Hello,

We hire out groundcare machines to clubs, schools and councils. We need a battery robot that drives itself over a sports field by satellite positioning and paints the lines, about 1,000 a year. Hirers get ten minutes of instruction. The machines are left in the rain, hosed down and driven into goalposts.

It must carry our 20 L paint canister, 290 x 245 mm and 390 mm high with a DIN 61 neck, which holds about 28 kg of paint. Lines run from 50 mm for tennis to 120 mm for football, with clean edges, and lie within 20 mm of the plan. The hirer changes the width without tools. We want 1 m/s while marking and 1.2 m/s between pitches. With a full canister it must climb a 15% grass bank and stand on it with the power off. When it isn't marking, nothing that marks may hang closer than 35 mm to level ground.

One charge should last five hours, and the battery must change without tools. Work is at 0 to 45 °C.

It travels in our vans, so please stay within 1,250 mm long, 950 mm wide and 650 mm high, and 65 kg without paint. People will lean on top of the marking gear: allow 150 N.

We need an emergency stop to ISO 13850, and the machine must stop when its front or rear touches something. If it dies on the pitch, one person must be able to push it off. Our depot fitters must reach fuses and electronics with hand tools, without stripping the machine.

We aim to pay about EUR 9,000 each, with no more than EUR 50,000 of tooling in total.

Regards,
Fleet purchasing

The designer's answer:

**What a full tank on wet grass asks**

At the mass limit the robot weighs 65 + 28 = 93 kg, or 912 N. I take a rolling resistance of 0.1 for soft turf. A 15% bank then needs 912 x (0.148 + 0.1) = 226 N, which on a 210 mm wheel is 24 N m, or 12 N m for each of two driven wheels. Standing there takes 135 N. Bumps count as three times the static load.

**Where the paint should land**

The nozzle's place settles the layout. At the tail, 600 mm behind the driven axle, a heading error of 1° moves the line 10 mm sideways, half the allowance. On the axle it hardly moves. The middle of the axle is taken, because two inline drives leave only 22 mm between their tails. So the nozzle hangs outboard on the right, 8 mm ahead of the axle line and 454 mm from the centreline for a 110 mm line. Even the widest line stays 68 mm clear of the wheel, so on a straight run no wheel rolls through the fresh line. The price is width and an exposed side.

**Four wheels that all touch**

Two driven wheels steer by their difference in speed, and castors carry the tail. A single central castor would be cheaper. Level with the canister's middle, though, it puts the edge of support 132 mm from the centreline, against 213 mm with two castors 340 mm apart. Two castors on a rigid chassis would unload a driven wheel on uneven ground, so they sit on a beam that rocks 2.7° each way, 8 mm at each castor, before rubber buffers take over and the wider stance counts in full.

The beam is a 4 mm aluminium channel. With half the weight on the castors, a bump gives 3 x 228 N x 0.17 m = 116 N m at the pivot. The section there has about 2,900 mm³, so the stress is 40 MPa.

**Keeping 20 litres low**

On top of the 290 mm high side frames, the canister and its hose couplings would reach about 770 mm. It therefore sinks between the frames, its lowest corner 88 mm above the ground, and the hood's crown sets the height at 575 mm. The bay floor slopes 12° to the rear, where the suction lance stands. That leaves about 0.2 L unused; a level floor would leave 0.7 L. The battery slides in ahead of the canister, near the driven wheels.

**Torque, brakes and energy**

Each 350 W motor gives 1.15 N m. A 20:1 planetary gearbox makes that about 21 N m lasting at the wheel, against 12 needed, with 44 N m at peak. At 127 rpm the wheel runs 1.4 m/s. A 1 N m spring-applied brake on each motor holds 20 N m at the wheel. Together they hold 380 N, against 135.

The wheel's middle overhangs the outer 6004 bearing by 22 mm, and the bearings are 22 mm apart. Half the robot's weight on one wheel puts 2 x 456 N on the outer one, or 2.7 kN over a bump. A side force of 228 N at the tyre adds 228 x 105 / 22 = 1.1 kN. Together that stays under its static rating of about 5 kN.

With the canister half full on average, 775 N in all, soft turf takes 78 N at 1 m/s, or 111 W at 70% efficiency. Pump, brakes, computer, valve and contactor take up to 76 W. Five hours then need 187 x 5 = 935 Wh, and a 680 Wh pack would last only 3.6 hours. So the pack holds 1,134 Wh, which still gives five hours at 83% of its capacity. Its 63 cells of 5 Ah, each 70 mm long, stand nine by seven on about 203 x 158 mm. That fits a case of 80 x 226 x 230 mm, with room for the plug and the protection board. Softer ground or long wet grass will shorten the day.

**Clean edges at any width**

A bare spray cone drifts and feathers. Dragged boards would mask it, but they smear. Two thin stainless discs, 156 mm across, roll along the line's edges instead. The inner one slides on a hexagon shaft, so the gap runs from 50 to 150 mm. The nozzle slides to the middle, and its height sets the cone's width. Three thumb screws hold all this.

A 100 N actuator lifts the gear through a lever with a 48 mm arm. Even 2 kg hung at the disc axles needs only 2.8 N m / 0.048 m = 58 N. The lever merely leans on the actuator's pin, so the discs ride over bumps and follow hollows 30 mm deep. Raised, they clear the ground by 44 mm.

Without a guard, the 1.5 mm rim of the outer disc would lie open to a foot beside the robot. A 3 mm aluminium plate on the outer arm covers that side, 4 mm past the rim and down to 30 mm above the turf.

Without power the gear is lifted by hand. A 10 mm webbing strap from the kit (neither is in the model yet), buckled round the outer disc's hub and the neck of the cover's rear knob, then holds it up. Even 2 kg at the disc axles pull on it with only about 20 N.

A hand's 150 N near the outer end puts 43 N m on the side frame. Posts 134 mm apart in height turn that into 320 N at the upper pair of M6 screws. The 5 mm stainless frame sees 53 MPa at its bend and about 110 MPa in the 25 mm strip beside the shaft's bearing, and the 4 mm aluminium side frame about 30 MPa.

**Sheet, bar and one forming tool**

At 1,000 a year and EUR 50,000 of tooling, the chassis is laser-cut, folded and riveted or screwed: 5052 aluminium of 2 to 4 mm, with no dies. It comes to an estimated 13 kg. Steel at 0.6 of the thickness would weigh 23 kg and take the robot past 65 kg. Round parts are turned, with bearing seats and spigots on the same side cut in one chucking. The marking unit's own sheet and turned pieces are stainless, anodised, powder-coated or acetal.

An injection mould for a hood almost a metre long would use up the tooling budget alone. A metal hood would blind the antenna. So the hood is vacuum-formed ASA, which stands sunlight and lets the signals through; it needs draft and rounded creases.

**Bought parts, leads and hoses**

Motors, gearboxes, brakes, castors, wheels, pump, actuator, safety edges and, apart from the control board, electronics are bought. The electronics share a sealed box above and ahead of the drives. Most leads end in keyed plugs on its rear wall, so a drive can be unplugged without opening it; supply, contactor coil and aerials pass glands. The rear loom runs along the left frame and the paint hose along the right. Paint passes lance, filter, pump, valve and nozzle, with a relief return to the canister.

**Stopping, and pushing it home**

The stop button and both rubber edges lie in one loop, which drops the contactor and closes the brakes without software. The rubber gives only 14 mm, while the brakes need about 120 mm from 1 m/s with a full canister, and more if the wheels slide. A touch stops the robot, but the edge doesn't absorb the blow. In reverse the motor controllers hold each wheel to 0.15 m/s. The brakes then need 0.15² x 93 / (2 x 380) = 0.003 m, which leaves 11 mm, or 75 ms, for them to close; whether they do is to be tested.

A switch position called PUSH lifts the brakes from the pack, or from a 10 Wh buffer battery for about half an hour. On a 15% bank 135 N pull downhill, against 91 N of rolling resistance on soft turf, so a switch that stayed in PUSH could let the robot run away. This one springs back to OFF, and the brakes close when the hand lets go.

**Building and opening it**

Frames are riveted to the floor pan, then drives, front deck, control box and wheels go in. Tail, paint bay, bumpers, hood and marking unit follow. For service, eight screws in downward-open slots are slackened and the hood lifts off past the bumpers; its panel lead is long enough to set it aside.

**Check against the brief**

- Canister: met at its nominal size, with 2.5 mm at each side. A full one bulges: measure it, and widen the bay if it binds.
- Line width: met, 50 to 150 mm by hand. Clean edges and 20 mm accuracy: to be tested.
- Speed: met, 1.4 m/s against 1.2.
- 15% bank: met for torque and brakes; grip on wet grass isn't shown. With half the weight on the driven tyres, climbing takes a grip of 226 / 456 = 0.5. If tests find less, those tyres need more weight or better lugs.
- Marking gear raised: met under power, 44 mm against 35; if the robot dies while marking, the gear stays down until it is lifted and strapped up by hand.
- Five hours: met by calculation on soft turf, where a resistance of 0.1 takes 187 W in all and a new pack lasts 1,134 / 187 = 6.1 hours; to be tested, at 0 °C too.
- Battery change: met; the lid needs its key but no tool.
- 0 to 45 °C, rain and hosing: to be tested. The paint bay has no lid, so it relies on drains.
- Size: met, 1,102 x 841 x 575 mm against 1,250 x 950 x 650. Mass: met, about 58 kg against 65.
- 150 N on the marking gear: met by calculation, with 110 MPa in stainless that yields at about 205, and 30 in aluminium that yields at about 160.
- Emergency stop: provided; to be tested, and its performance level, at least PL c, to be worked out. Touch stop: open in front, where the brakes need 93 x 1.2² / (2 x 380) = 0.18 m from 1.2 m/s and the sensor in item 1 must make up for the short rubber; missed in part at the rear, where the edge is 550 mm wide and doesn't cover the marking unit.
- Goalposts: not shown. At 1.2 m/s a full robot brings 93 x 1.2² / 2 = 67 J. Over the rubber's 14 mm that averages 4.8 kN, for which the bumper plates and their screws have to be calculated.
- Pushing by one person: brakes release while one hand holds the switch; effort to be tested.
- Depot access: met, with eight hood screws and four in the electronics box's lid.
- Driving itself, after ten minutes of instruction: open until the software and the hirer's steps are written and tried.
- Price and tooling: not costed; quotes are needed before release. Folded sheet, the single forming tool and bought drive units are meant to keep both low.

Three weak spots remain. The bumpers don't cushion a fast impact, the discs' rims are open from behind and their one side plate won't take a hard blow, and ground rougher than the beam's travel will unload a wheel.

To be done before release, as none of it is in the model that follows:

1. In front, add a safety-rated sensor that slows the robot before it reaches anyone. Stopping within 14 mm takes less than √(2 x 380 x 0.014 / 93) = 0.34 m/s; delay and slip, to be measured, lower that. The sensor's place, and its range in rain and over tall grass, have to be worked out.
2. Add a safety edge behind the marking unit, in the same loop. Its carrier has to clear the discs' travel, the fresh line and the hood's way up.
3. Guard the inner disc's side, and both discs from behind, so that their thin rims can't cut anyone. Such a guard has to follow the line's width and clear the lift actuator's lead.
4. Work out how much load a driven wheel loses on rough ground, and give the beam more travel if the tyre would slip.

design.py (build123d, millimetres) builds the pieces and their assembly, and ends with product, the parts list, where each made piece names the folder of its shop programs. Its other words: bodies: what moves as one, the first standing still; joins: how the copies of a body hold; joints: a tree, each at 0 in the pose drawn; after: joints that move first; holds_by: the pair that keeps a setting, or hand, or load; flexible: thin and springy; stops: copies that meet at the end of a range; couples: gears, screws, belts and cables; followers: pushed along until they touch; rolls: how it runs on the floor; cables: drawn only; order: each copy with the way it comes from, and how far; show: about six seconds of the product at work; set: formed after fitting; along: threaded on before the wire is fixed; in_place: wound, tied or threaded where it sits; carries: the load of its use; yearly: how many are made in a year; spec: the ratings, loads, sizes and flows of such a product; drives: what moves each axis; tools: tool points with their payload; unit: two parts of one bought reducer or screw; tolerances: datums, sizes and fits that matter, by piece. Part 1 of 5:

FILE: design.py
"""X runs forward from the drive axle, y to its left, z up from the turf."""

import functools
import math

from build123d import *


def sin(angle):
    return math.sin(math.radians(angle))


def cos(angle):
    return math.cos(math.radians(angle))


def tan(angle):
    return math.tan(math.radians(angle))


X, Y, Z = Vector(1, 0, 0), Vector(0, 1, 0), Vector(0, 0, 1)
SIDES = (1, -1)  # left, right

# Sheet and fasteners
THIN, SHEET, PLATE, THICK = 2, 3, 4, 5
BEND_R = {THIN: 2, SHEET: 4, PLATE: 5, THICK: 5}
LIP = 24  # a riveted lip
LIP_HOLE = 14  # from its root to its rivets
CLEAR = {3: 3.4, 4: 4.5, 5: 5.5, 6: 6.6, 8: 9, 10: 11}
CLINCH_HOLE = {3: 4.2, 4: 5.4, 5: 6.4, 6: 8.7}
RIVET_D, RIVET_HOLE = 4.8, 4.9
EDGE, CENTRE_HOLE = 0.5, (3, 2.6)  # on turned pieces: lead-in; mouth and depth of a 60 degree centre

# Hood: the corners of its facets, on the left side
HOOD_WALL, CREASE_R = 3.5, 14
SKIRT_Z, WAIST_Z, SHOULDER_Z, CROWN_Z = 70, 262, 505, 575
WAIST_Y, SHOULDER_Y = 288, 218
DRAFT, NOSE_DRAFT, TAPER = 3, 4, 2.5
KINK_X = -130  # behind it the hood narrows by TAPER
NOSE, CHEEK, TAIL = (228, 170, WAIST_Z), (166, WAIST_Y, WAIST_Z), (-722, 0, WAIST_Z)
BROW, TEMPLE, SHOULDER = (89, 92, CROWN_Z), (68, 122, 566), (-31, SHOULDER_Y, SHOULDER_Z)
CROWN_END, BACK_END, RUMP = (-105, 140, CROWN_Z), (-645, 0, 479), (-684, 217, 425)
ARCH_R = 116
TAIL_Z, TAIL_CUT_X, TAIL_CUT_TOP_X = 216, -466, -514
CHIN_Z, CHIN_Y, CHIN_END_Y = 100, 175, 270
BADGE_X, BADGE_Z, BADGE_L, BADGE_H = -250, 372, 345, 88
BADGE_SINK, BADGE_TILT = 4, 2
OPENING_X, OPENING_R = (-630, -92), 20
HOOD_SLOT, HOSE_HOLE, LEAD_HOLE = 8, 22, 12
HOOD_GAP, TAB_GAP = 5, 4  # round the bumper plates, so that the drafted skirt lifts off past them
NOTCH_X, NOTCH_Z, NOTCH_R = (12, 152), 248, 12  # behind the spray module, so that the hood lifts off past its posts
PANEL_X, PANEL_Y, PANEL_L, PANEL_W = -300, 182, 180, 84
PANEL_WINDOW, PANEL_SCREW_PITCH = (132, 50), (160, 64)
PANEL_BUTTON_X, PANEL_LAMP_X = (-42, 42), (-16, 0, 16)

# Wheels and drives; lengths along the axle count outward from the side frame's inner face
WHEEL_D, WHEEL_W, WHEEL_Y, LUGS = 210, 76, 253, 16
AXLE_Z, FRAME_Y = WHEEL_D / 2, 200
RIM_D, RIM_BORE, RIM_FACE, WEB_T, RIM_LEDGE = 148, 140, 84, 5, 9
COVER_D, COVER_T, COVER_PCD = 138, 1.5, 126
HUB_D, HUB_FLANGE_D, HUB_PCD, HUB_AT = 40, 76, 60, (48, 58, 74)
SLEEVE_D = 10  # steel sleeves in the rim take the wheel screws' preload
AXLE_D, AXLE_TANG_D, AXLE_COLLAR_D, AXLE_AT = 20, 16, 26, (-20, 73)
AXLE_BEARING_AT, SEAL, SEAL_AT = (3, 25), (25, 40, 7), 39
HOUSING_D, HOUSING_FLANGE_D, HOUSING_SPIGOT_D, HOUSING_FLANGE_AT = 54, 84, 50, 12
DRIVE_PCD, GEAR_RATIO, GEARBOX_D, GEARBOX_SQUARE = 70, 20, 60, 64
MOTOR_D, MOTOR_PCD, MOTOR_SPIGOT_D, MOTOR_AT = 76, 68, 40, (-122, -56)
STATOR_D, STATOR_BORE, STATOR_AT, ROTOR_BORE, AIR_GAP = 60, 43, (-98, -72), 25, 0.6
MOTOR_BEARING_AT, SHAFT_END_D, SHAFT_AT = (-66, -127.5), 8, (-171, -39)
MOTOR_GLAND, CAP_GLAND = (16, -108, 36.5, 24), (12, -177, 30, 18)  # thread, place, radius and width of the flat seat
SHIELD_AT, BRAKE_D, BRAKE_L, BRAKE_PCD = -130, 56, 29, 48
CAP_D, CAP_WALL, CAP_T, CAP_PCD, CAP_END = 63, 1.5, 4, 70, -189  # the brake's leads lie in the gap of 2 round it
CAP_STEP, CAP_ROOM_D = -167, 48  # behind the encoder the leads join their cable
BEARINGS = {"6004": (20, 27, 42, 12), "6001": (12, 17.1, 28, 8), "6000": (10, 15.1, 26, 8)}  # bore, parting, outside, width
PRESS = 0.01  # seats of turning inner rings lie so much over the bore, between k6 and m6
HUB_KEY, GEAR_KEY = (6, 20, 3.5, 60.5), (5, 20, 3, -8.5)  # DIN 6885 A: width, length, depth in the shaft, place
SUN_KEY, BRAKE_KEY = (2, 10, 1.2, -46), (2, 8, 1.2, -135)

# Castors and their beam
CASTOR_X, CASTOR_Y, CASTOR_D, CASTOR_W, CASTOR_H, CASTOR_TRAIL = -600, 170, 160, 40, 195, 55
CASTOR_PLATE, CASTOR_HOLES = (110, 140), (80, 105)
BEAM_W, BEAM_Y, BEAM_TOP, PIVOT_Z, PIVOT_D, BEAM_ROCK = 128, 240, 240, 220, 16, 2.7
BUFFER_H = 40

# Chassis
FLOOR_Z, FLOOR_X, FLOOR_LIP_Z, RAMP_ANGLE = 62, (-445, 160), 100, 23.5
FRAME_TOP, FRAME_NOSE, FRAME_TAIL, WING_Y = 290, (158, 250), -705, 268
FRONT_DECK_Z, REAR_DECK_Z = 172, 252
REAR_DECK_W = BEAM_W + 2 * (1.6 + PLATE)  # a bush's flange and 0.6 of play on each side
PIVOT_L = REAR_DECK_W + 0.6  # its washer seats on the pin and leaves the hangers free
HOOP_Z, HOOP_LIP_X = (219, REAR_DECK_Z + SHEET), (FRAME_TAIL, -660)

# Bumpers: the plates' edges carry a rail and a rubber safety edge
BUMPER_Z, REAR_BUMPER_Z, REAR_BUMPER_X, REAR_BUMPER_Y = 124, 245, -764, 275
BUMPER_LINE = [(196, -540), (204, -335), (268, -215), (282, -100), (282, 100), (268, 218), (192, 276)]
BUMPER_R, EDGE_H, RAIL_DEPTH, RAIL_FLANGE, RUBBER_DEPTH = 70, 20, 8, 14, 20
EDGE_WALL, EDGE_CAP_T = 3, 1.5
CHEEK_TAB_Y, TONGUE_Y, REAR_TAB_Y = (210, 252), (84, 116), (70, 190)  # they reach the chassis through notches in the hood
CHIN_SCREW_Z = 103
GUIDE_X, GUIDE_Y, GUIDE_TOP = 213, (230, 268), 148
SKID_X, SKID_Y, SKID_WINDOW_Y = (195, 241), 148, (14, 118)

# Paint bay: u runs up its sloping floor, w up its back wall
BAY_TILT, BAY_Y, BAY_CORNER = 12, 125, (-415, 0, 88)
CAN_L, CAN_W, CAN_H, CAN_SHOULDER, NECK_U, NECK_D = 290, 245, 390, 350, 55, 60  # 20 L canister with a DIN 61 neck
LANCE_D, LANCE_WALL, LANCE_THREAD, PORT_U, GASKET_T, GASKET_SET = 12, 2, 24, 13, 2, 1.6
G14, G18 = (13.157, 1.337), (9.728, 0.907)  # pipe threads: diameter, pitch
PARTITION_U, GUIDE_U, GUIDE_W, SHELF_W, LID_W, LID_OPEN = 298, 384, 350, 107, 390, 120
BATTERY, BATTERY_U, POLE_Y, SOCKET_U = (80, 226, 230), 342, 10, 8  # 2 of play all round
STRIP, STRIP_U, STRIP_W, STRIP_HOLES, STRIP_LEAD = (10, 30, 220), 345, 125, (30, 180), 60
HINGE_U, HINGE_Y, HINGE_PITCH, HINGE_T = 397.5, 70, 25, 5
LOCK_U, LOCK_Y, LOCK_D, LOCK_FLATS, LOCK_GRIP, PAD = 324, -82, 16, 13.5, 16.2, (20, 60, 8)  # the foam is squeezed to 7
CAM_SLOT, CAM_RAMP = (46, 5), (16, 3)  # the ramp draws the lid down as the cam turns in
SERVICE_Z, SERVICE_X, GROMMET_AT = 380, (-626, -510), [(-611, -62), (-528, -104), (-570, 40)]
STOP_Z, STOP_X, STOP_WALL_Y, STOP_AT, MODE_AT = 476, (-618, -522), -38, (-580, 0), (-580, 78)  # the stop button's head stands clear over the hood's back
FILTER_HEAD, FILTER_X, FILTER_Z, FILTER_PORT_Z = (60, 48, 26), -550, 440, 15  # its bowl hangs down, with room to unscrew it
PUMP_X, PUMP_FEET = -595, (48, 162)
ANTENNA_X, ANTENNA_Z, ANTENNA_PITCH = -5, 532, 50

# Control box
BOX, BOX_X, BOX_WALL, DAMPER_H = (160, 360, 90), 116, 4, 20
BOX_Z = FRONT_DECK_Z + DAMPER_H
BOX_GLAND_X, BOX_GLAND_Y = 178, [29 * k for k in range(-1, 4)]  # aerials, contactor's coil, logic supply, minus, plus
BOX_SIDE, PORT_Z = 3, BOX_Z + 62  # every other lead ends in a plug on the box's rear wall
DRIVE_PORT_Y, ENCODER_PORT_Y, LOOM_PORT_Y, SPRAY_PORT_Y, EDGE_PORT_Y = 88, 50, 130, -142, (0, -116)
SOCKETS = {8: (10, 13, 12), 12: (16, 20, 19), 23: (25, 32, 30)}  # M8, M12, M23: thread in the wall, flange, nut across flats
CARRIER, CARRIER_X, CARRIER_Z, CARRIER_PITCH = (118, 316), 103, BOX_Z + 10, (106, 266)
BOARD, BOARD_PITCH, BOARD_T, STANDOFF_H = (110, 100), (100, 90), 1.6, 10
CONTROLLER, COMPUTER, RECEIVER, RESERVE = (90, 48, 26), (90, 48, 28), (56, 48, 18), (48, 48, 28)
MODULES = [(CONTROLLER, 0, 132), (CONTROLLER, 0, -132), (COMPUTER, 0, 79), (RECEIVER, 28, -79), (RESERVE, -30, -79)]
PLUGS = {"valve": (46, -34), "actuator": (46, -20), "front edge": (46, -5), "rear edge": (46, 5), "stop": (46, 18), "coil": (46, 32), "pump": (30, 41), "supply": (12, 41),
         "reserve": (-4.5, 41), "computer": (-24, 41), "panel": (-46, 20), "left drive": (-46, -4), "right drive": (-46, -22), "brakes": (14, -41), "mode": (-28, -41)}  # on the control board
SWITCHGEAR_AT, SWITCHGEAR_PITCH = [(-70, 215), (-200, 268), (-290, 268)], 60  # contactor, main fuse, logic fuse
CLIP_X, CLIP_Z, CLIP_D, CLIP_T, CLIP_HOLE, PANEL_SOCKET_AT = (-420, -277, -125), 246, 10, 1.2, 13, (-510, 270)

# Spray module
SPRAY_X, SPRAY_Z, SPRAY_IN, SPRAY_OUT = (10, 168), (128, 256), -302, -504
SPRAY_TOP = SPRAY_Z[1] - THIN
POSTS, POST_D, POST_L = [(25, 235), (120, 235), (139, 118), (139, 84)], 20, -SPRAY_IN - FRAME_Y - PLATE
KNOB_X, KNOB_Y, KNOB_D, KNOB_H, KNOB_NECK = (50, 120), -425, 42, 16, 12
DISC_D, DISC_T, DISC_Y, LINE_W = 156, 1.5, -510.5, 110
LINE_RANGE = (50, 150)
ARM_L, ARM_W, ARM_ANGLE, ARM_GAP, CRANK_ANGLE, CRANK_U = 145, 30, 14, 5, 60, 44
PIVOT, WORK_ANGLE, HEX, JOURNAL_D = (130, 157), 19, 14, 12  # lowered by WORK_ANGLE, the discs meet level turf
LIFT_BEARING_L, LIFT_BEARING_D, LIFT_BEARING_PITCH, THRUST_T, END_PLAY = 15, 18, 30, 2, 0.5
SHAFT_SLOT, SHAFT_SLOT_ANGLE = 13, 240  # in the inner wall; the shaft goes in through it with its arms on
BOSS_D, BOSS_T, BOSS_PITCH, HEX_LEAD = 42, 10, 31, 1.5
SLIDER_T, SLIDER_NECK_D, SLIDER_NECK = 17, 20, 8  # the neck passes through the arm, and is the slider's stop
DISC_HUB_D, DISC_HUB_T, DISC_HUB_PCD, DISC_CAP_D, SPIGOT_D = 60, 18, 43, 30, 12
GUARD_X, GUARD_REACH, GUARD_Z = (74, 102), 4, 30  # screws along the outer arm; reach past the disc's rim; height over the turf at work
ROD_Z, LEVER_ANGLE, STROKE, ACTUATOR_X, ACTUATOR_LUGS = 205, 17, 30, 21, [(0, 0), (64, 15)]
# At work the nozzle hangs plumb over the discs' contact; its cone is 2.86 times as wide as the tip is high, 57 to 171 over the stem's travel
TIP_Z, NOZZLE_L, VALVE_D, VALVE_L, STEM_D, STEM_L, CLAMP, CLAMP_HOLES = 40, 16, 22, 32, 14, 60, (50, 25, 20), (17, 31)
LAP_X, LAP_Z = (52, 67), 108
ARCH_Z, ARCH_KNEES, TIE_D = 312, [(-5, 306), (-44, 222)], 9  # the hose arches over the cover, with the valve's lead tied to it
HOSE_DROP, HOSE_WAY, HOSE_PORT, ELBOW_H = (96, -358), (96, 183), (72, 228), 14

# Places across the spray module, worked out from the line's width
NOZZLE_Y = DISC_Y + DISC_T + LINE_W / 2
INNER_DISC_Y = DISC_Y + 2 * DISC_T + LINE_W
INNER_ARM_Y = INNER_DISC_Y + ARM_GAP
NOZZLE_SLIDE = (LINE_W - LINE_RANGE[0]) / 2
OUTER_BOSS_Y = SPRAY_OUT + THICK + 1 + END_PLAY + THRUST_T + THICK  # wall, flange of the bush, play, washer, outer arm
BRACKET_Y = OUTER_BOSS_Y + BOSS_T + NOZZLE_SLIDE + SLIDER_NECK
NOZZLE_ARM_Y = BRACKET_Y - THICK
GUARD_Y = DISC_Y - ARM_GAP - THICK  # the outer arm's outer face
LEVER_Y = INNER_ARM_Y + THICK + SLIDER_T + LINE_RANGE[1] - LINE_W + BOSS_T
ACTUATOR_Y = LEVER_Y + SHEET / 2
HEX_Y = (OUTER_BOSS_Y, LEVER_Y)  # the outer arm and the lever lie against the hexagon's shoulders
LEVER_R = ROD_Z - PIVOT[1]
LEVEL_STROKE = LEVER_R * (tan(LEVER_ANGLE) + tan(WORK_ANGLE - LEVER_ANGLE))
LIFT_ANGLE = round(LEVER_ANGLE + math.degrees(math.atan(STROKE / LEVER_R - tan(LEVER_ANGLE))), 1)  # the discs follow a hollow 30 deep
LEVER_PIN = Vector(PIVOT[0] + LEVER_R * tan(LEVER_ANGLE), ACTUATOR_Y, ROD_Z)
ACTUATOR_L = LEVER_PIN.X - ACTUATOR_X


# ---------------------------------------------------------------- Layout: planes and fastening sites


def facet(a, b, c):
    """The plane through three corners of the hood, facing out."""
    a, b, c = Vector(a), Vector(b), Vector(c)
    normal = (b - a).cross(c - a).normalized()
    return Plane(a, x_dir=b - a, z_dir=normal if normal.dot(a - Vector(KINK_X, 0, WAIST_Z)) > 0 else -normal)


def across(a, b):
    """A facet that runs straight across the hood."""
    return facet(a, Vector(a) + Y, b)


def flip(point, side=-1):
    point = Vector(point)
    return Vector(point.X, side * point.Y, point.Z)


def on(plane, x=None, y=None, z=None, out=0.0):
    """The point with two given coordinates that lies `out` above a plane."""
    way, known = (X if x is None else Y if y is None else Z), Vector(x or 0, y or 0, z or 0)
    return known + way * (((plane.origin - known).dot(plane.z_dir) + out) / way.dot(plane.z_dir))


def corner(first, second, z, out=0.0):
    """Where two facets, both moved by `out`, meet at a height."""
    a, b = (on(first, y=y, z=z, out=out) for y in (0, 100))
    gap_a, gap_b = ((p - second.origin).dot(second.z_dir) - out for p in (a, b))
    return a + (b - a) * (gap_a / (gap_a - gap_b))


def sites(way, *points):
    """Fastening sites: each lies where two pieces meet, with z toward the fastener's head."""
    way = Vector(way).normalized()
    return [Plane(Vector(p), x_dir=Y.cross(way) if abs(way.Y) < 0.9 else way.cross(Z), z_dir=way).location for p in points]


def pairs(way, *points):
    """Sites on the left, then their mirror images on the right."""
    return sites(way, *points) + sites(flip(way), *map(flip, points))


def ring(pcd, count, start=0):
    return [Pos(pcd / 2 * cos(start + 360 * k / count), pcd / 2 * sin(start + 360 * k / count)) for k in range(count)]


def grid(along_x, along_y):
    return [Pos(i * along_x / 2, j * along_y / 2) for i in SIDES for j in SIDES]


KINK, KINK_TOP = Vector(KINK_X, WAIST_Y, WAIST_Z), Vector(KINK_X, SHOULDER_Y, SHOULDER_Z)
AFT, SIDE_FALL, NOSE_FALL = Vector(-1, -tan(TAPER), 0), Vector(0, tan(DRAFT), -1), Vector(tan(NOSE_DRAFT), 0, -1)
NOSE_FACE = across(NOSE, Vector(NOSE) + NOSE_FALL)
CHEEK_FACE = facet(NOSE, CHEEK, Vector(NOSE) + NOSE_FALL)
SIDE_FACE = facet(KINK, CHEEK, KINK + SIDE_FALL)
FLANK_FACE = facet(KINK, KINK + AFT, KINK + SIDE_FALL)
BADGE_FACE = facet(KINK, KINK + AFT, KINK_TOP)
PANEL_FACE = facet(KINK_TOP, RUMP, CROWN_END)
BACK_FACE = across(BACK_END, CROWN_END)
TAIL_FACE = across(TAIL, Vector(TAIL) + (-tan(DRAFT), 0, -1))
CROSS_FACES = [NOSE_FACE, across(NOSE, BROW), across(BROW, CROWN_END), BACK_FACE, across(BACK_END, RUMP), across(RUMP, TAIL), TAIL_FACE]
LEFT_FACES = [CHEEK_FACE, SIDE_FACE, FLANK_FACE, BADGE_FACE, PANEL_FACE, facet(KINK, CHEEK, KINK_TOP), facet(NOSE, CHEEK, BROW),
              facet(CHEEK, SHOULDER, TEMPLE), facet(SHOULDER, TEMPLE, CROWN_END), facet(SHOULDER, KINK_TOP, CROWN_END)]
PANEL = Plane(on(PANEL_FACE, PANEL_X, PANEL_Y), x_dir=Vector(RUMP) - KINK_TOP, z_dir=PANEL_FACE.z_dir).location
RAMP = Plane((FLOOR_X[1], 0, FLOOR_Z), x_dir=(cos(RAMP_ANGLE), 0, sin(RAMP_ANGLE)), z_dir=(sin(RAMP_ANGLE), 0, -cos(RAMP_ANGLE)))
BAY = Plane(BAY_CORNER, x_dir=(cos(BAY_TILT), 0, sin(BAY_TILT)), z_dir=(-sin(BAY_TILT), 0, cos(BAY_TILT)))
LIFT = Plane((PIVOT[0], 0, PIVOT[1]), x_dir=(-cos(ARM_ANGLE), 0, -sin(ARM_ANGLE)), z_dir=Y).location  # x along the disc arms
UPRIGHT = Plane((0, 0, 0), x_dir=X, z_dir=-Y).location  # sketches in x and z; its own z points to the right
DRIVES = [Plane((0, side * FRAME_Y, AXLE_Z), x_dir=X, z_dir=Y * side).location for side in SIDES]
CASTORS = [Pos(CASTOR_X, side * CASTOR_Y, CASTOR_H) for side in SIDES]
DISCS = [LIFT * Pos(ARM_L, 0, DISC_Y) * Rot(180, 0, 0), LIFT * Pos(ARM_L, 0, INNER_DISC_Y)]  # z from each disc toward its hub
BOSSES = [LIFT * Pos(0, 0, OUTER_BOSS_Y), LIFT * Pos(0, 0, LEVER_Y) * Rot(0, 180, 0)]  # z away from each arm
SLIDERS = [LIFT * Pos(0, 0, BRACKET_Y), LIFT * Pos(0, 0, INNER_ARM_Y + THICK) * Rot(0, 0, 180)]
ACTUATOR = Pos(ACTUATOR_X, ACTUATOR_Y, ROD_Z) * UPRIGHT
RAISED = Pos(PIVOT[0], 0, PIVOT[1]) * Rot(0, WORK_ANGLE, 0) * Pos(-PIVOT[0], 0, -PIVOT[1])  # from a place at work to the same with the discs lifted
STEM = RAISED * Pos(PIVOT[0] - ARM_L * cos(ARM_ANGLE + WORK_ANGLE), NOZZLE_Y, TIP_Z + NOZZLE_L + VALVE_L)
CLAMP_AT = STEM * Pos(0, 0, STEM_L / 2)
LIFT_BEARING = Plane((PIVOT[0], SPRAY_IN, PIVOT[1]), x_dir=(-sin(SHAFT_SLOT_ANGLE), 0, cos(SHAFT_SLOT_ANGLE)), z_dir=Y).location  # y along the slot
NECK = BAY.location * Pos(NECK_U, 0, CAN_H - 10)
HINGES = [BAY.location * Pos(HINGE_U, side * HINGE_Y, LID_W) for side in SIDES]
LOCK = BAY.location * Pos(LOCK_U, LOCK_Y, LID_W) * Rot(0, 0, 180)
STRIPS = [Plane(BAY.from_local_coords((STRIP_U, side * (BAY_Y - STRIP[0] / 2), STRIP_W)), x_dir=-Y * side, z_dir=BAY.z_dir).location for side in SIDES]
CLIPS = [Plane((x, side * FRAME_Y, CLIP_Z), x_dir=-Z, z_dir=-Y * side).location for side in SIDES for x in CLIP_X]
PANEL_SOCKET = Plane((PANEL_SOCKET_AT[0], FRAME_Y, PANEL_SOCKET_AT[1]), x_dir=Z, z_dir=Y).location
CARRIER_AT = Pos(CARRIER_X, 0, CARRIER_Z)
BOX_AT = Pos(BOX_X, 0, BOX_Z)
DRIVE_PORTS, ENCODER_PORTS, LOOM_PORTS, SPRAY_PORTS, EDGE_PORTS = (  # x the way that each angled plug points
    [Plane((BOX_X - BOX[0] / 2 + BOX_SIDE, y, PORT_Z), x_dir=way, z_dir=-X).location for y in ys]
    for ys, way in (((DRIVE_PORT_Y, -DRIVE_PORT_Y), -Z), ((ENCODER_PORT_Y, -ENCODER_PORT_Y), -Z), ((LOOM_PORT_Y,), Y), ((SPRAY_PORT_Y,), -Y), (EDGE_PORT_Y, -Z)))
PORTS = {8: EDGE_PORTS, 12: ENCODER_PORTS + SPRAY_PORTS, 23: DRIVE_PORTS + LOOM_PORTS}


def bay(u, y, w):
    return BAY.from_local_coords((u, y, w))


def on_rail(segment, share):
    """A point under the middle of the front rail's flange."""
    a, b = (Vector(*end, BUMPER_Z + SHEET) for end in BUMPER_LINE[segment:segment + 2])
    return a + (b - a) * share + Z.cross(b - a).normalized() * RAIL_FLANGE / 2


FLOOR_RIVETS = pairs(-Y, *[(x, FRAME_Y, 90) for x in (-420, -300, -180, -75, 68, 108)])
DRIVE_SITES = [drive * spot for drive in DRIVES for spot in ring(DRIVE_PCD, 4, 45)]
FRONT_DECK_SITES = pairs(Y, *[(x, FRAME_Y, FRONT_DECK_Z + 21) for x in (15, 120)])
REAR_DECK_SITES = pairs(Y, *[(CASTOR_X + x, FRAME_Y, REAR_DECK_Z + 23) for x in (-36, 36)])
HOOP_RIVETS = pairs(Z, *[(CASTOR_X - 49, y, REAR_DECK_Z) for y in (45, 140)])
HOOP_LIP_RIVETS = pairs(Y, *[(x, FRAME_Y, 276) for x in (HOOP_LIP_X[0] + 10, HOOP_LIP_X[1] - 10)])
PIVOT_SITES = sites(X, (CASTOR_X, 0, PIVOT_Z))
CASTOR_SITES = [castor * spot * Rot(180, 0, 0) for castor in CASTORS for spot in grid(*CASTOR_HOLES)]
BUFFER_SITES = pairs(Z, (CASTOR_X, CASTOR_Y, REAR_DECK_Z - PLATE))
SKIRT_SITES = pairs(FLANK_FACE.z_dir, *[on(FLANK_FACE, x=x, z=93) for x in (-193, -378)])
RUMP_SITES = pairs(FLANK_FACE.z_dir, on(FLANK_FACE, x=-630, z=234))
CHIN_SITES = pairs(CHEEK_FACE.z_dir, on(CHEEK_FACE, y=192, z=CHIN_SCREW_Z))
HOOD_SITES = SKIRT_SITES + RUMP_SITES + CHIN_SITES
BUMPER_SITES = pairs(CHEEK_FACE.z_dir, on(CHEEK_FACE, y=sum(CHEEK_TAB_Y) / 2, z=CHIN_SCREW_Z, out=-HOOD_WALL))
REAR_BUMPER_SITES = pairs(TAIL_FACE.z_dir, *[on(TAIL_FACE, y=y, z=230, out=-HOOD_WALL) for y in (90, 170)])
FRONT_LEAD = sites(NOSE_FACE.z_dir, on(NOSE_FACE, y=160, z=116))
HOOP_LEADS = sites(TAIL_FACE.z_dir, on(TAIL_FACE, y=0, z=233, out=-HOOD_WALL)) + sites(Z, (-690, 0, HOOP_Z[1]))
SKID_SITES = sites(RAMP.z_dir, *[on(RAMP, SKID_X[0] + 9, y) for y in (-133, 0, 133)])
SKID_RIVETS = pairs(Z, (SKID_X[1] + 18, 110, BUMPER_Z))
FRONT_RAIL_RIVETS = sites(Z, on_rail(0, 0.1), *[on_rail(k, share) for k, share in enumerate((0.5, 0.5, 0.3, 0.5, 0.7))])
GUIDE_SITES = sites(Z, on_rail(5, 0.5), on_rail(5, 0.35))  # these rivets hold both rail and hood guide
REAR_RAIL_RIVETS = pairs(Z, *[(REAR_BUMPER_X + RAIL_FLANGE / 2, y, REAR_BUMPER_Z + SHEET) for y in (80, 230)])
FOOT_RIVETS = pairs(-Z, *[(x, BAY_Y + 16, FLOOR_Z + SHEET) for x in (-410, -285, -160)])
CRADLE_RIVETS = pairs(Y, *[bay(u, BAY_Y, -LIP_HOLE) for u in (60, 160, 260)], *[bay(-LIP_HOLE, BAY_Y, w) for w in (70, 300)])
PARTITION_RIVETS = pairs(Y, *[bay(PARTITION_U + LIP_HOLE, BAY_Y, w) for w in (126, 350)])
GUIDE_RIVETS = pairs(Y, *[bay(GUIDE_U + LIP_HOLE, BAY_Y, w) for w in (126, 312)])
SHELF_RIVETS = pairs(Y, *[bay(u, BAY_Y, SHELF_W - LIP_HOLE) for u in (338, 369)])
SERVICE_RIVETS = pairs(Y, *[(x, BAY_Y, SERVICE_Z - LIP_HOLE) for x in (-600, -540)])
STOP_RIVETS = sites(Y, *[(x, BAY_Y, STOP_Z - LIP_HOLE) for x in (-600, -540)]) + sites(-Z, *[(x, STOP_WALL_Y + LIP_HOLE, SERVICE_Z) for x in (-600, -540)])
ANTENNA_RIVETS = pairs(Y, *[(ANTENNA_X + x, BAY_Y, ANTENNA_Z - LIP_HOLE) for x in (-32, 32)])
BAY_RIVETS = CRADLE_RIVETS + PARTITION_RIVETS + GUIDE_RIVETS + SHELF_RIVETS + SERVICE_RIVETS + ANTENNA_RIVETS
FILTER = Pos(FILTER_X, STOP_WALL_Y - FILTER_HEAD[1] / 2, FILTER_Z)
STRIP_SITES = [strip * Pos(-STRIP[0] / 2, 0, w) * Rot(0, -90, 0) for strip in STRIPS for w in STRIP_HOLES]
HINGE_SITES = [hinge * Pos(leaf * HINGE_PITCH / 2, y * HINGE_PITCH / 2) for leaf in SIDES for hinge in HINGES for y in SIDES]
SOCKET_SITES = pairs(-BAY.z_dir, bay(BATTERY_U + SOCKET_U, 30, SHELF_W))
ANTENNA_SITES = [Pos(ANTENNA_X, 0, ANTENNA_Z) * spot * Rot(180, 0, 0) for spot in grid(ANTENNA_PITCH, ANTENNA_PITCH)]
FILTER_SITES = sites(Y, *[(FILTER_X + side * 20, STOP_WALL_Y, FILTER_Z + 6) for side in SIDES])
GROMMET_SITES = sites(Z, *[(x, y, SERVICE_Z) for x, y in GROMMET_AT])
PUMP_SITES = [Pos(PUMP_X, 0, REAR_DECK_Z) * spot for spot in grid(*PUMP_FEET)]
SWITCHGEAR_SITES = sites(Y, *[(x + side * SWITCHGEAR_PITCH / 2, FRAME_Y, z) for x, z in SWITCHGEAR_AT for side in SIDES])
CLIP_SITES = [clip * Pos(CLIP_HOLE, 0) for clip in CLIPS]
DAMPER_SITES = pairs(-Z, *[(x, 150, FRONT_DECK_Z) for x in (62, 136)])
GLAND_SITES = sites(-Z, *[(BOX_GLAND_X, y, BOX_Z) for y in BOX_GLAND_Y])
MODULE_SITES = [Pos(x + side * (size[0] / 2 - 8), y) * Rot(180, 0, 0) for size, x, y in MODULES for side in SIDES]
BOX_LID_SITES = grid(BOX[0] - 20, BOX[1] - 20)
POST_SITES, SPRAY_SITES = (sites(-Y, *[(x, y, z) for x, z in POSTS]) for y in (-FRAME_Y - PLATE, SPRAY_IN))
DRIVER_WAY = SPRAY_SITES[1] * Pos(0, 0, SPRAY_IN - SPRAY_OUT)  # through the outer wall, to the screw of the second post
SIDE_PLATE_SITES = sites(-Y, (101, SPRAY_OUT, 238), (138, SPRAY_OUT, 238))
KNOB_SITES = sites(Z, *[(x, KNOB_Y, SPRAY_TOP) for x in KNOB_X])
BEARING_SITES = [LIFT_BEARING * spot for spot in ring(LIFT_BEARING_PITCH, 2)]
LUG_SITES = sites(-Y, *[(ACTUATOR_X + x, SPRAY_IN - THICK, ROD_Z + z) for x, z in ACTUATOR_LUGS])
HOSE_SITES = sites(Y, (HOSE_WAY[0], SPRAY_IN, HOSE_WAY[1])) + sites(Z, (*HOSE_DROP, SPRAY_TOP))
PORT_SITES = sites(Y, (HOSE_PORT[0], -FRAME_Y, HOSE_PORT[1]))
ARM_SITES, SLIDER_SITES = ([boss * spot * Rot(180, 0, 0) for boss in bosses for spot in ring(BOSS_PITCH, 2)] for bosses in (BOSSES, SLIDERS))
LAP_SITES = sites(-Y, *[(x, BRACKET_Y, LAP_Z) for x in LAP_X])
GUARD_SITES = [LIFT * Pos(x, 0, GUARD_Y) * Rot(180, 0, 0) for x in GUARD_X]
CLAMP_SITES = [CLAMP_AT * site for site in sites(Y, *[(x, BRACKET_Y - NOZZLE_Y, 0) for x in CLAMP_HOLES])]


# ---------------------------------------------------------------- Features


def outline(*corners):
    """A flat face through its corners. A corner is a point, or (point, radius)."""
    rounded = [c if len(tuple(c)) == 2 and not isinstance(tuple(c)[0], (int, float)) else (c, 0) for c in corners]
    face = Face(Wire.make_polygon([Vector(point) for point, _ in rounded]))
    for point, radius in rounded:
        if radius:
            face = face.fillet_2d(radius, [face.vertices().sort_by_distance(Vector(point))[0]])
    return face


def revolved(*corners, mode=Mode.ADD):
    """Revolves a half section about z. A corner is (diameter, z), or (diameter, z, chamfer)."""
    points, section = [Vector(d / 2, 0, z) for d, z, *_ in corners], []
    for k, (point, (_, _, *chamfered)) in enumerate(zip(points, corners)):
        beside = (points[k - 1], points[(k + 1) % len(points)])
        section += [point + (other - point).normalized() * chamfered[0] for other in beside] if chamfered else [point]
    revolve(outline(*section), Axis.Z, mode=mode)


def rod(d, low, high, mode=Mode.ADD):
    with Locations((0, 0, (low + high) / 2)):
        Cylinder(d / 2, abs(high - low), mode=mode)


def tube(d, bore, low, high):
    revolved((bore, low), (d, low), (d, high), (bore, high))


def block(length, width, low, high, r=0, at=(0, 0), mode=Mode.ADD):
    corners = [((at[0] + i * length / 2, at[1] + j * width / 2, low), r) for i, j in ((1, 1), (-1, 1), (-1, -1), (1, -1))]
    extrude(outline(*corners), high - low, dir=Z, mode=mode)


def hexagon(across_flats, low, high, mode=Mode.ADD):
    corners = [spot.position + Z * low for spot in ring(across_flats / cos(30), 6)]
    extrude(outline(*corners), high - low, dir=Z, mode=mode)


def holes(places, d, low=-9, high=9):
    with Locations(*places):
        rod(d, low, high, Mode.SUBTRACT)


def band(a, b, way, reach, depth):
    """A strip along the line a to b that runs `depth` to one side of it and `reach` past each end."""
    along = (b - a).normalized()
    a, b = a - along * reach[0], b + along * reach[1]
    return outline(a - way, b - way, b + way * depth, a + way * depth)


def fold(t, toward, *panels, radii=None):
    """Folded sheet. Each panel is a list of corners on one skin, and the metal of the first lies `toward` that side.
    Every later panel begins with its bend line, which lies on an edge of an earlier one; that edge is set back for the bend."""
    whole = [outline(*panel) for panel in panels]
    points = [[Vector(c[0]) if len(tuple(c)) == 2 else Vector(c) for c in panel] for panel in panels]
    faces, normal = list(whole), whole[0].normal_at()
    normals, bends = [normal if normal.dot(toward) > 0 else -normal], []
    for child, (a, b, c, *_) in enumerate(points[1:], 1):
        along, middle = (b - a).normalized(), (a + b) / 2
        parent, p, q = next((k, p, q) for k in range(child) for p, q in zip(points[k], points[k][1:] + points[k][:1])
                            if (p - middle).length + (q - middle).length - (p - q).length < 1e-4)
        up = normals[parent]
        out = up.cross(along) * (-1 if whole[parent].is_inside(middle + up.cross(along)) else 1)
        rise = (c - a - along * (c - a).dot(along)).normalized()
        angle, r = math.degrees(math.atan2(rise.dot(up), rise.dot(out))), (radii or {}).get(child, BEND_R[t])
        skin_r = r + t if angle > 0 else -r
        setback = skin_r * tan(angle / 2)
        reach = [0 if whole[parent].is_inside(end + (end - other).normalized() + out * 0.1) else 3 * setback for end, other in ((p, q), (q, p))]
        faces[parent] = faces[parent].cut(band(p, q, -out, reach, setback)).face()
        faces[child] = faces[child].cut(band(a, b, rise, [3 * setback] * 2, setback)).face()
        normals.append(up.rotate(Axis((0, 0, 0), out.cross(up)), angle))
        bends.append((parent, child, a - out * setback, a + rise * setback, along, up, out.cross(up), skin_r, angle))
    solids = [Solid.extrude(face, normal * t) for face, normal in zip(faces, normals)]
    for parent, child, start, end, along, up, turn, skin_r, angle in bends:
        spans = [[(v.center() - line).dot(along) for v in faces[k].vertices() if (v.center() - line).cross(along).length < 1e-4] for k, line in ((parent, start), (child, end))]
        a, b = start + along * max(map(min, spans)), start + along * min(map(max, spans))
        solids.append(Solid.revolve(outline(a, b, b + up * t, a + up * t), abs(angle), Axis(start + up * skin_r, turn * angle)))
    add(solids[0].fuse(*solids[1:], tol=1e-5))


def lip(a, b, way, r=5):
    """A plain flange on the line a to b."""
    a, b = Vector(a), Vector(b)
    return [a, b, (b + way, r), (a + way, r)]


def mirrored(panel):
    return [(flip(c[0]), c[1]) if len(tuple(c)) == 2 else flip(c) for c in panel]


def symmetric(*left):
    """A panel from the corners of its left half."""
    return [*left, *mirrored(left)[::-1]]


def both(*panels):
    return [*panels, *map(mirrored, panels)]


def slot(place, length, width, low=-9, high=9):
    extrude(place * Pos(0, 0, low) * stadium(length, width), high - low, dir=Plane(place).z_dir, mode=Mode.SUBTRACT)


def window(place, length, width, r, low=-9, high=9):
    corners = [((i * length / 2, j * width / 2, low), r) for i, j in ((1, 1), (-1, 1), (-1, -1), (1, -1))]
    extrude(place * outline(*corners), high - low, dir=Plane(place).z_dir, mode=Mode.SUBTRACT)


def stadium(length, width):
    x, r = (length - width) / 2, width / 2
    arcs = [Edge.make_three_point_arc((side * x, -side * r), (side * (x + r), 0), (side * x, side * r)) for side in SIDES]
    return Face(Wire([arcs[0], Edge.make_line((x, r), (-x, r)), arcs[1], Edge.make_line((-x, -r), (x, -r))]))


def key_place(shaft_d, key):
    """A key lies along the shaft, on its +x side, with z pointing out of the keyway's floor."""
    return Plane((shaft_d / 2 - key[2], 0, key[3]), x_dir=Z, z_dir=X).location


def shaft_keyway(shaft_d, key):
    slot(key_place(shaft_d, key), key[1], key[0], 0, key[2] + 1)


def keyway_top(bore, key):
    return bore / 2 - key[2] + key[0] + 0.3


def hub_keyway(bore, key, low, high):
    top = keyway_top(bore, key)
    block(top, key[0], low, high, at=(top / 2, 0), mode=Mode.SUBTRACT)


# ---------------------------------------------------------------- Hood and control panel


@functools.cache
def hood_body(inset):
    """The hood as a solid, `inset` under its skin."""
    faces = CROSS_FACES + LEFT_FACES + [Plane(flip(face.origin), z_dir=flip(face.z_dir)) for face in LEFT_FACES]
    centre, normal = on(BADGE_FACE, x=BADGE_X, z=BADGE_Z), BADGE_FACE.z_dir
    field = Plane(centre - normal * BADGE_SINK, x_dir=AFT, z_dir=normal).location * Rot(BADGE_TILT, 0, 0) * Pos(0, 0, -inset)
    with BuildPart() as badge:  # its upper rim runs out gently, so that the tool draws
        loft([field * stadium(BADGE_L + inset / 2, BADGE_H + inset / 2),
              field * Pos(0, 18, 10) * stadium(BADGE_L + 76 + inset / 2, BADGE_H + 76 + inset / 2)], ruled=True)
        mirror(about=Plane.XZ)
    with BuildPart() as body:
        block(2000, 1000, 0, 2 * CROWN_Z)
        for face in faces:
            split(bisect_by=face.offset(-CREASE_R), keep=Keep.BOTTOM)
        offset(amount=CREASE_R - inset, kind=Kind.ARC)  # rounds every crease
        add(badge.part, mode=Mode.SUBTRACT)
    return body.part


def skirt_line():
    """The hood's lower edge seen from the side, tail first, as (x, z, radius); the wheel arch and the screw slots come on top."""
    return [(TAIL[0] - 30, TAIL_Z, 0), (TAIL_CUT_TOP_X, TAIL_Z, 40), (TAIL_CUT_X, SKIRT_Z, 10), (NOSE[0] + 30, SKIRT_Z, 0)]


def chin_line():
    """The lower edge seen from the front, as (y, z)."""
    return [(side * y, z) for side in SIDES for y, z in [(CHIN_END_Y, SKIRT_Z), (CHIN_Y, CHIN_Z)][::side]]


HOOD_HOLES = [PANEL * spot for spot in grid(*PANEL_SCREW_PITCH)]
HOOD_SLOTS = [(SKIRT_SITES + RUMP_SITES, Y), (CHIN_SITES + FRONT_LEAD, X)]
# Notches for the bumpers' tabs, open downward, as (face, middle, width, top, corner radius)
HOOD_NOTCHES = [(face, side * sum(span) / 2, span[1] - span[0] + 2 * TAB_GAP, BUMPER_Z + SHEET + TAB_GAP, TAB_GAP) for face, span in ((CHEEK_FACE, CHEEK_TAB_Y), (NOSE_FACE, TONGUE_Y)) for side in SIDES]
HOOD_NOTCHES += [(TAIL_FACE, 0, 2 * (REAR_TAB_Y[1] + HOOD_GAP), REAR_BUMPER_Z + SHEET + HOOD_GAP, NOTCH_R)]
PANEL_CUT = Pos(PANEL_X, PANEL_Y, 0), 124, 36


def make_hood():
    with BuildPart() as hood:
        add(hood_body(0))
        add(hood_body(HOOD_WALL), mode=Mode.SUBTRACT)
        line = skirt_line()
        extrude(outline(*[((x, 0, z), r) for x, z, r in line], (line[-1][0], 0, -50), (line[0][0], 0, -50)), 400, both=True, mode=Mode.SUBTRACT)
        slot(UPRIGHT * Rot(0, 0, 90), 2 * (AXLE_Z + ARCH_R), 2 * ARCH_R, -400, 400)
        extrude(outline(*[(NOSE[0] + 30, y, z) for y, z in chin_line()]), 100, dir=-X, mode=Mode.SUBTRACT)
        for places, way in HOOD_SLOTS:  # for the screws and the front edge's lead; they open downward
            for site in places:
                slot(Plane(site.position - Z * 30, x_dir=Z, z_dir=way).location, 60 + HOOD_SLOT, HOOD_SLOT, -12, 12)
        for face, y, width, top, r in HOOD_NOTCHES:
            window(Plane(flip(on(face, y=abs(y), z=top - 40), 1 if y > 0 else -1), x_dir=Y, z_dir=X).location, width, 80, r, -25, 25)
        window(Pos(sum(NOTCH_X) / 2, -WAIST_Y) * UPRIGHT, NOTCH_X[1] - NOTCH_X[0], 2 * NOTCH_Z, NOTCH_R, -20, 20)
        window(Pos(sum(OPENING_X) / 2, 0), OPENING_X[1] - OPENING_X[0], 2 * BAY_Y, OPENING_R, 460, 600)  # the paint bay
        window(*PANEL_CUT, 6, 470, 600)  # under the panel
        holes(HOOD_HOLES, 5)
    return hood.part


def make_panel_plate():
    with BuildPart() as plate:
        block(PANEL_L, PANEL_W, 0, THIN, 6)
        holes(grid(*PANEL_SCREW_PITCH), CLEAR[4])
        holes([Pos(x, 0) for x in PANEL_BUTTON_X], 16.2)
        holes([Pos(x, 0) for x in PANEL_LAMP_X], 8.2)
    return plate.part


def make_panel_bezel():
    with BuildPart() as bezel:
        block(PANEL_L, PANEL_W, 0, SHEET, 6)
        window(Pos(), *PANEL_WINDOW, 4)
        holes(grid(*PANEL_SCREW_PITCH), CLEAR[4])
    return bezel.part


# ---------------------------------------------------------------- Chassis: its sheets share the robot's origin


def inside(face, x=None, y=None, z=None):
    return on(face, x, y, z, -HOOD_WALL)


def make_floor_pan():
    rear, front = FLOOR_X
    with BuildPart() as pan:
        fold(SHEET, Z,
             symmetric((rear, FRAME_Y, FLOOR_Z), (front, FRAME_Y, FLOOR_Z)),
             [(front, 185, FLOOR_Z), (front, -185, FLOOR_Z), (on(RAMP, 228, -160), 6), (on(RAMP, 228, 160), 6)],  # ramp under the nose
             *both(*[lip((a, FRAME_Y, FLOOR_Z), (b, FRAME_Y, FLOOR_Z), Z * (FLOOR_LIP_Z - FLOOR_Z)) for a, b in ((rear + 10, -58), (52, front - 10))]))
        holes(FLOOR_RIVETS + FOOT_RIVETS, RIVET_HOLE)
        holes(SKID_SITES, CLINCH_HOLE[5])
        holes(POST_SITES[3:], CLEAR[6])
        holes(pairs(Z, (rear + 25, 60, FLOOR_Z), (100, 120, FLOOR_Z)), 12)  # drains
    return pan.part


def side_frame():
    """What both frames share, drawn on the left."""
    (rear, front), (nose, brow) = FLOOR_X, FRAME_NOSE
    web = [(rear, SKIRT_Z, 0), (-112, SKIRT_Z, 0), (-100, FLOOR_Z, 0), (front, FLOOR_Z, 0), (185, 76, 8), (185, FRONT_DECK_Z - SHEET, 5),
           (nose, FRONT_DECK_Z - SHEET, 3), (nose, brow, 12), (-30, brow, 20), (-70, FRAME_TOP, 20), (FRAME_TAIL, FRAME_TOP, 8),
           (FRAME_TAIL, BEAM_TOP + 2, 8), (-505, BEAM_TOP + 2, 30), (rear, 160, 30)]
    sill = [inside(FLANK_FACE, x=x, z=SKIRT_Z) for x in (rear + 15, -150)]
    with BuildPart() as frame:
        fold(PLATE, Y,
             [((x, FRAME_Y, z), r) for x, z, r in web],
             [(sill[0].X, FRAME_Y, SKIRT_Z), (sill[1].X, FRAME_Y, SKIRT_Z), sill[1], sill[0]],
             lip(*sill, SIDE_FALL * -40))  # takes the hood's screws
        holes(DRIVES[:1], HOUSING_SPIGOT_D + 0.2)
        holes(DRIVE_SITES + FRONT_DECK_SITES + REAR_DECK_SITES, CLEAR[6])
        holes(FLOOR_RIVETS + HOOP_LIP_RIVETS, RIVET_HOLE)
        holes(SKIRT_SITES, CLINCH_HOLE[5])
        holes(CLIP_SITES, CLINCH_HOLE[4])
        for x in (-355, -200):
            window(Pos(x, FRAME_Y, 185) * UPRIGHT, 115, 100, 20)
    return frame.part


def make_left_frame():
    with BuildPart() as frame:
        add(side_frame())
        holes(SWITCHGEAR_SITES, CLEAR[5])
        holes([PANEL_SOCKET], 16.2)
    return frame.part


def make_right_frame():
    with BuildPart() as frame:
        mirror(side_frame(), about=Plane.XZ)
        holes(POST_SITES, CLEAR[6])
        holes(PORT_SITES, HOSE_HOLE)
    return frame.part


def make_front_deck():
    z, rail, wing = FRONT_DECK_Z, FRAME_Y - SHEET, FRAME_NOSE[0] + 3
    nose, cheek = corner(NOSE_FACE, CHEEK_FACE, z, -HOOD_WALL), inside(CHEEK_FACE, y=WING_Y, z=z)
    with BuildPart() as deck:
        fold(SHEET, -Z,
             symmetric((-8, rail, z), (wing, rail, z), (wing, WING_Y, z), cheek, nose),
             lip(inside(NOSE_FACE, y=150, z=z), inside(NOSE_FACE, y=-150, z=z), NOSE_FALL * (z - CHIN_Z - 6)),
             *both(lip((-3, rail, z), (wing - 12, rail, z), Z * 34),
                   [inside(CHEEK_FACE, y=179, z=z), inside(CHEEK_FACE, y=262, z=z), (inside(CHEEK_FACE, y=262, z=74), 5), (inside(CHEEK_FACE, y=179, z=99), 4)]))
        holes(FRONT_DECK_SITES, CLINCH_HOLE[6])
        holes(CHIN_SITES + BUMPER_SITES, CLINCH_HOLE[5])
        holes(DAMPER_SITES, CLEAR[6])
        window(Pos(BOX_GLAND_X, BOX_GLAND_Y[2], z), 32, BOX_GLAND_Y[-1] - BOX_GLAND_Y[0] + 32, 10)
    return deck.part


def make_rear_deck():
    z, rail = REAR_DECK_Z, FRAME_Y - PLATE
    ends = [CASTOR_X + side * REAR_DECK_W / 2 for side in SIDES]
    hangers = [[(x, 180, z), (x, -180, z), ((x, -180, 226), 5), ((x, -30, 200), 30), ((x, 30, 200), 30), ((x, 180, 226), 5)] for x in ends]
    with BuildPart() as deck:
        fold(PLATE, -Z, symmetric(*[(x, rail, z) for x in ends]), *hangers,
             *both(lip((ends[0] - 14, rail, z), (ends[1] + 14, rail, z), Z * (FRAME_TOP - z))))
        holes(REAR_DECK_SITES, CLINCH_HOLE[6])
        holes(HOOP_RIVETS, RIVET_HOLE)
        holes(BUFFER_SITES, CLEAR[8])
        holes(PUMP_SITES, CLINCH_HOLE[5])
        holes(PIVOT_SITES, PIVOT_D, -100, 100)
    return deck.part


def make_rear_beam():
    z = CASTOR_H
    ends = [CASTOR_X + side * BEAM_W / 2 for side in SIDES]
    webs = [[(x, BEAM_Y, z), (x, -BEAM_Y, z), ((x, -BEAM_Y, z + 25), 6), ((x, -35, BEAM_TOP), 30), ((x, 35, BEAM_TOP), 30), ((x, BEAM_Y, z + 25), 6)] for x in ends]
    with BuildPart() as beam:
        fold(PLATE, Z, symmetric(*[(x, BEAM_Y, z) for x in ends]), *webs)
        holes(CASTOR_SITES, CLEAR[10])
        holes(PIVOT_SITES, PIVOT_D + 2, -100, 100)
        holes([Pos(CASTOR_X, 0, z)], 20)  # drain
    return beam.part


def make_pivot_pin():
    with BuildPart() as pin:
        d, end = PIVOT_D - 0.05, -PIVOT_L
        revolved((0, 5), (24, 5, EDGE), (24, 0), (d, 0), (d, end, 1), (8, end), (8, end + 18), (0, end + 18))
    return pin.part


def make_tail_hoop():
    (low, top), (rear, front), rail = HOOP_Z, HOOP_LIP_X, FRAME_Y - SHEET
    ends = [corner(TAIL_FACE, FLANK_FACE, z, -HOOD_WALL) for z in (low, top - 7, top)]
    root = inside(TAIL_FACE, y=rail - BEND_R[SHEET], z=top)
    shelf = [(rear - 3, root.Y, top), (rear - 3, rail, top), (front, rail, top), (front, 180, top), ((CASTOR_X - 38, 180, top), 5)]
    wing = [ends[0], ends[1], (inside(FLANK_FACE, x=-614, z=top - 7), 5), (inside(FLANK_FACE, x=-614, z=low), 5)]
    with BuildPart() as hoop:  # its corners follow the hood's, and two lips take a lift at the bumper into the frames
        fold(SHEET, X, symmetric(ends[0], ends[2]), [flip(root), root, *symmetric(*shelf)], *both(wing),
             *both(lip((rear, rail, top), (front, rail, top), Z * (FRAME_TOP - top))), radii={2: 9, 3: 9})
        holes(HOOP_RIVETS + HOOP_LIP_RIVETS, RIVET_HOLE)
        holes(RUMP_SITES + REAR_BUMPER_SITES, CLINCH_HOLE[5])
        holes(HOOP_LEADS, LEAD_HOLE)
    return hoop.part


# ---------------------------------------------------------------- Bumpers


def jog(face, y, z, out):
    """A step in a bumper plate's inner edge: from its place clear of the hood, square across to `out` above the hood's skin."""
    level, end = Vector(face.z_dir.X, face.z_dir.Y, 0), on(face, y=y, z=z, out=out)
    return [end + level * ((HOOD_GAP - out) / level.length ** 2), end]

def make_bumper_plate():
    z, seat = BUMPER_Z, SHEET - HOOD_WALL
    line = [((x, y, z), BUMPER_R if 0 < k < len(BUMPER_LINE) - 1 else 0) for k, (x, y) in enumerate(BUMPER_LINE)]
    (near, far), (inner, outer) = [jog(CHEEK_FACE, y, z, seat) for y in CHEEK_TAB_Y], [jog(NOSE_FACE, y, z, -HOOD_WALL) for y in TONGUE_Y]
    left = [on(CHEEK_FACE, y=BUMPER_LINE[-1][1], z=z, out=HOOD_GAP), *far, *near[::-1], corner(NOSE_FACE, CHEEK_FACE, z, HOOD_GAP), *outer, *inner[::-1]]
    with BuildPart() as plate:  # two tabs are screwed to the front deck; two tongues butt against it
        fold(SHEET, Z,
             [*line, *symmetric(*left), ((SPRAY_X[1] + 3, -314, z), 20), ((SPRAY_X[1] + 3, BUMPER_LINE[0][1], z), 4)],
             lip(*[on(NOSE_FACE, y=side * 52, z=z, out=HOOD_GAP) for side in SIDES], NOSE_FALL * -25, 7),
             *both(lip(near[1], far[1], CHEEK_FACE.z_dir.cross(near[1] - far[1]).normalized() * 30)))
        holes(BUMPER_SITES, CLEAR[5])
        holes(SKID_RIVETS + FRONT_RAIL_RIVETS + GUIDE_SITES, RIVET_HOLE)
    return plate.part


def make_hood_guide():
    (near, far), z = GUIDE_Y, BUMPER_Z + SHEET + PLATE
    along = (GUIDE_SITES[1].position - GUIDE_SITES[0].position).normalized()
    toe, aside = GUIDE_SITES[1].position + Z * PLATE + along * 8, Z.cross(along) * RAIL_FLANGE / 2
    with BuildPart() as guide:  # stands on the rail, and leads the hood's left corner down past it
        fold(THIN, X, [(GUIDE_X, near, z), (GUIDE_X, far, z), ((GUIDE_X, far, GUIDE_TOP), 7), ((GUIDE_X, near, GUIDE_TOP), 7)],
             [(GUIDE_X, near, z), (GUIDE_X, near + 20, z), (GUIDE_X + 13, near + 20, z), (toe + aside, 3), (toe - aside, 3), (GUIDE_X + 16, near, z)])
        holes(GUIDE_SITES, RIVET_HOLE)
    return guide.part


def make_nose_skid():
    heel, toe = SKID_X
    knee = on(RAMP, toe, SKID_Y)
    top = Vector(toe, SKID_Y, BUMPER_Z - THIN)
    with BuildPart() as skid:
        fold(THIN, X, symmetric(knee, top + Z * THIN), lip(knee, flip(knee), on(RAMP, heel, SKID_Y) - knee, 8), lip(top + Z * THIN, flip(top) + Z * THIN, X * 28))
        holes(SKID_SITES, CLEAR[5], -1, 5)
        holes(SKID_RIVETS, RIVET_HOLE)
        for side in SIDES:  # two hand holes run through the lower bend
            y = side * SKID_WINDOW_Y[0]
            lower, upper = on(RAMP, toe - 24, y), Vector(toe, y, BUMPER_Z - 11)
            extrude(outline(lower - RAMP.z_dir, lower + RAMP.z_dir * 5, (toe + 8, y, lower.Z), upper + X * 8, upper - X),
                    SKID_WINDOW_Y[1] - SKID_WINDOW_Y[0], dir=Y * side, mode=Mode.SUBTRACT)
    return skid.part


def make_rear_bumper_plate():
    z, seat = REAR_BUMPER_Z, SHEET - HOOD_WALL
    root, end = [on(TAIL_FACE, y=y, z=z, out=seat) for y in REAR_TAB_Y], on(TAIL_FACE, y=REAR_BUMPER_Y - 25, z=z, out=HOOD_GAP)
    with BuildPart() as plate:
        fold(SHEET, Z, symmetric(*jog(TAIL_FACE, REAR_TAB_Y[1], z, seat)[::-1], end, ((end.X - 14, REAR_BUMPER_Y, z), 8), (REAR_BUMPER_X, REAR_BUMPER_Y, z)),
             *both(lip(*root, Vector(-tan(DRAFT), 0, -1) * (z - HOOP_Z[0]))))
        holes(REAR_BUMPER_SITES, CLEAR[5])
        holes(REAR_RAIL_RIVETS, RIVET_HOLE)
    return plate.part
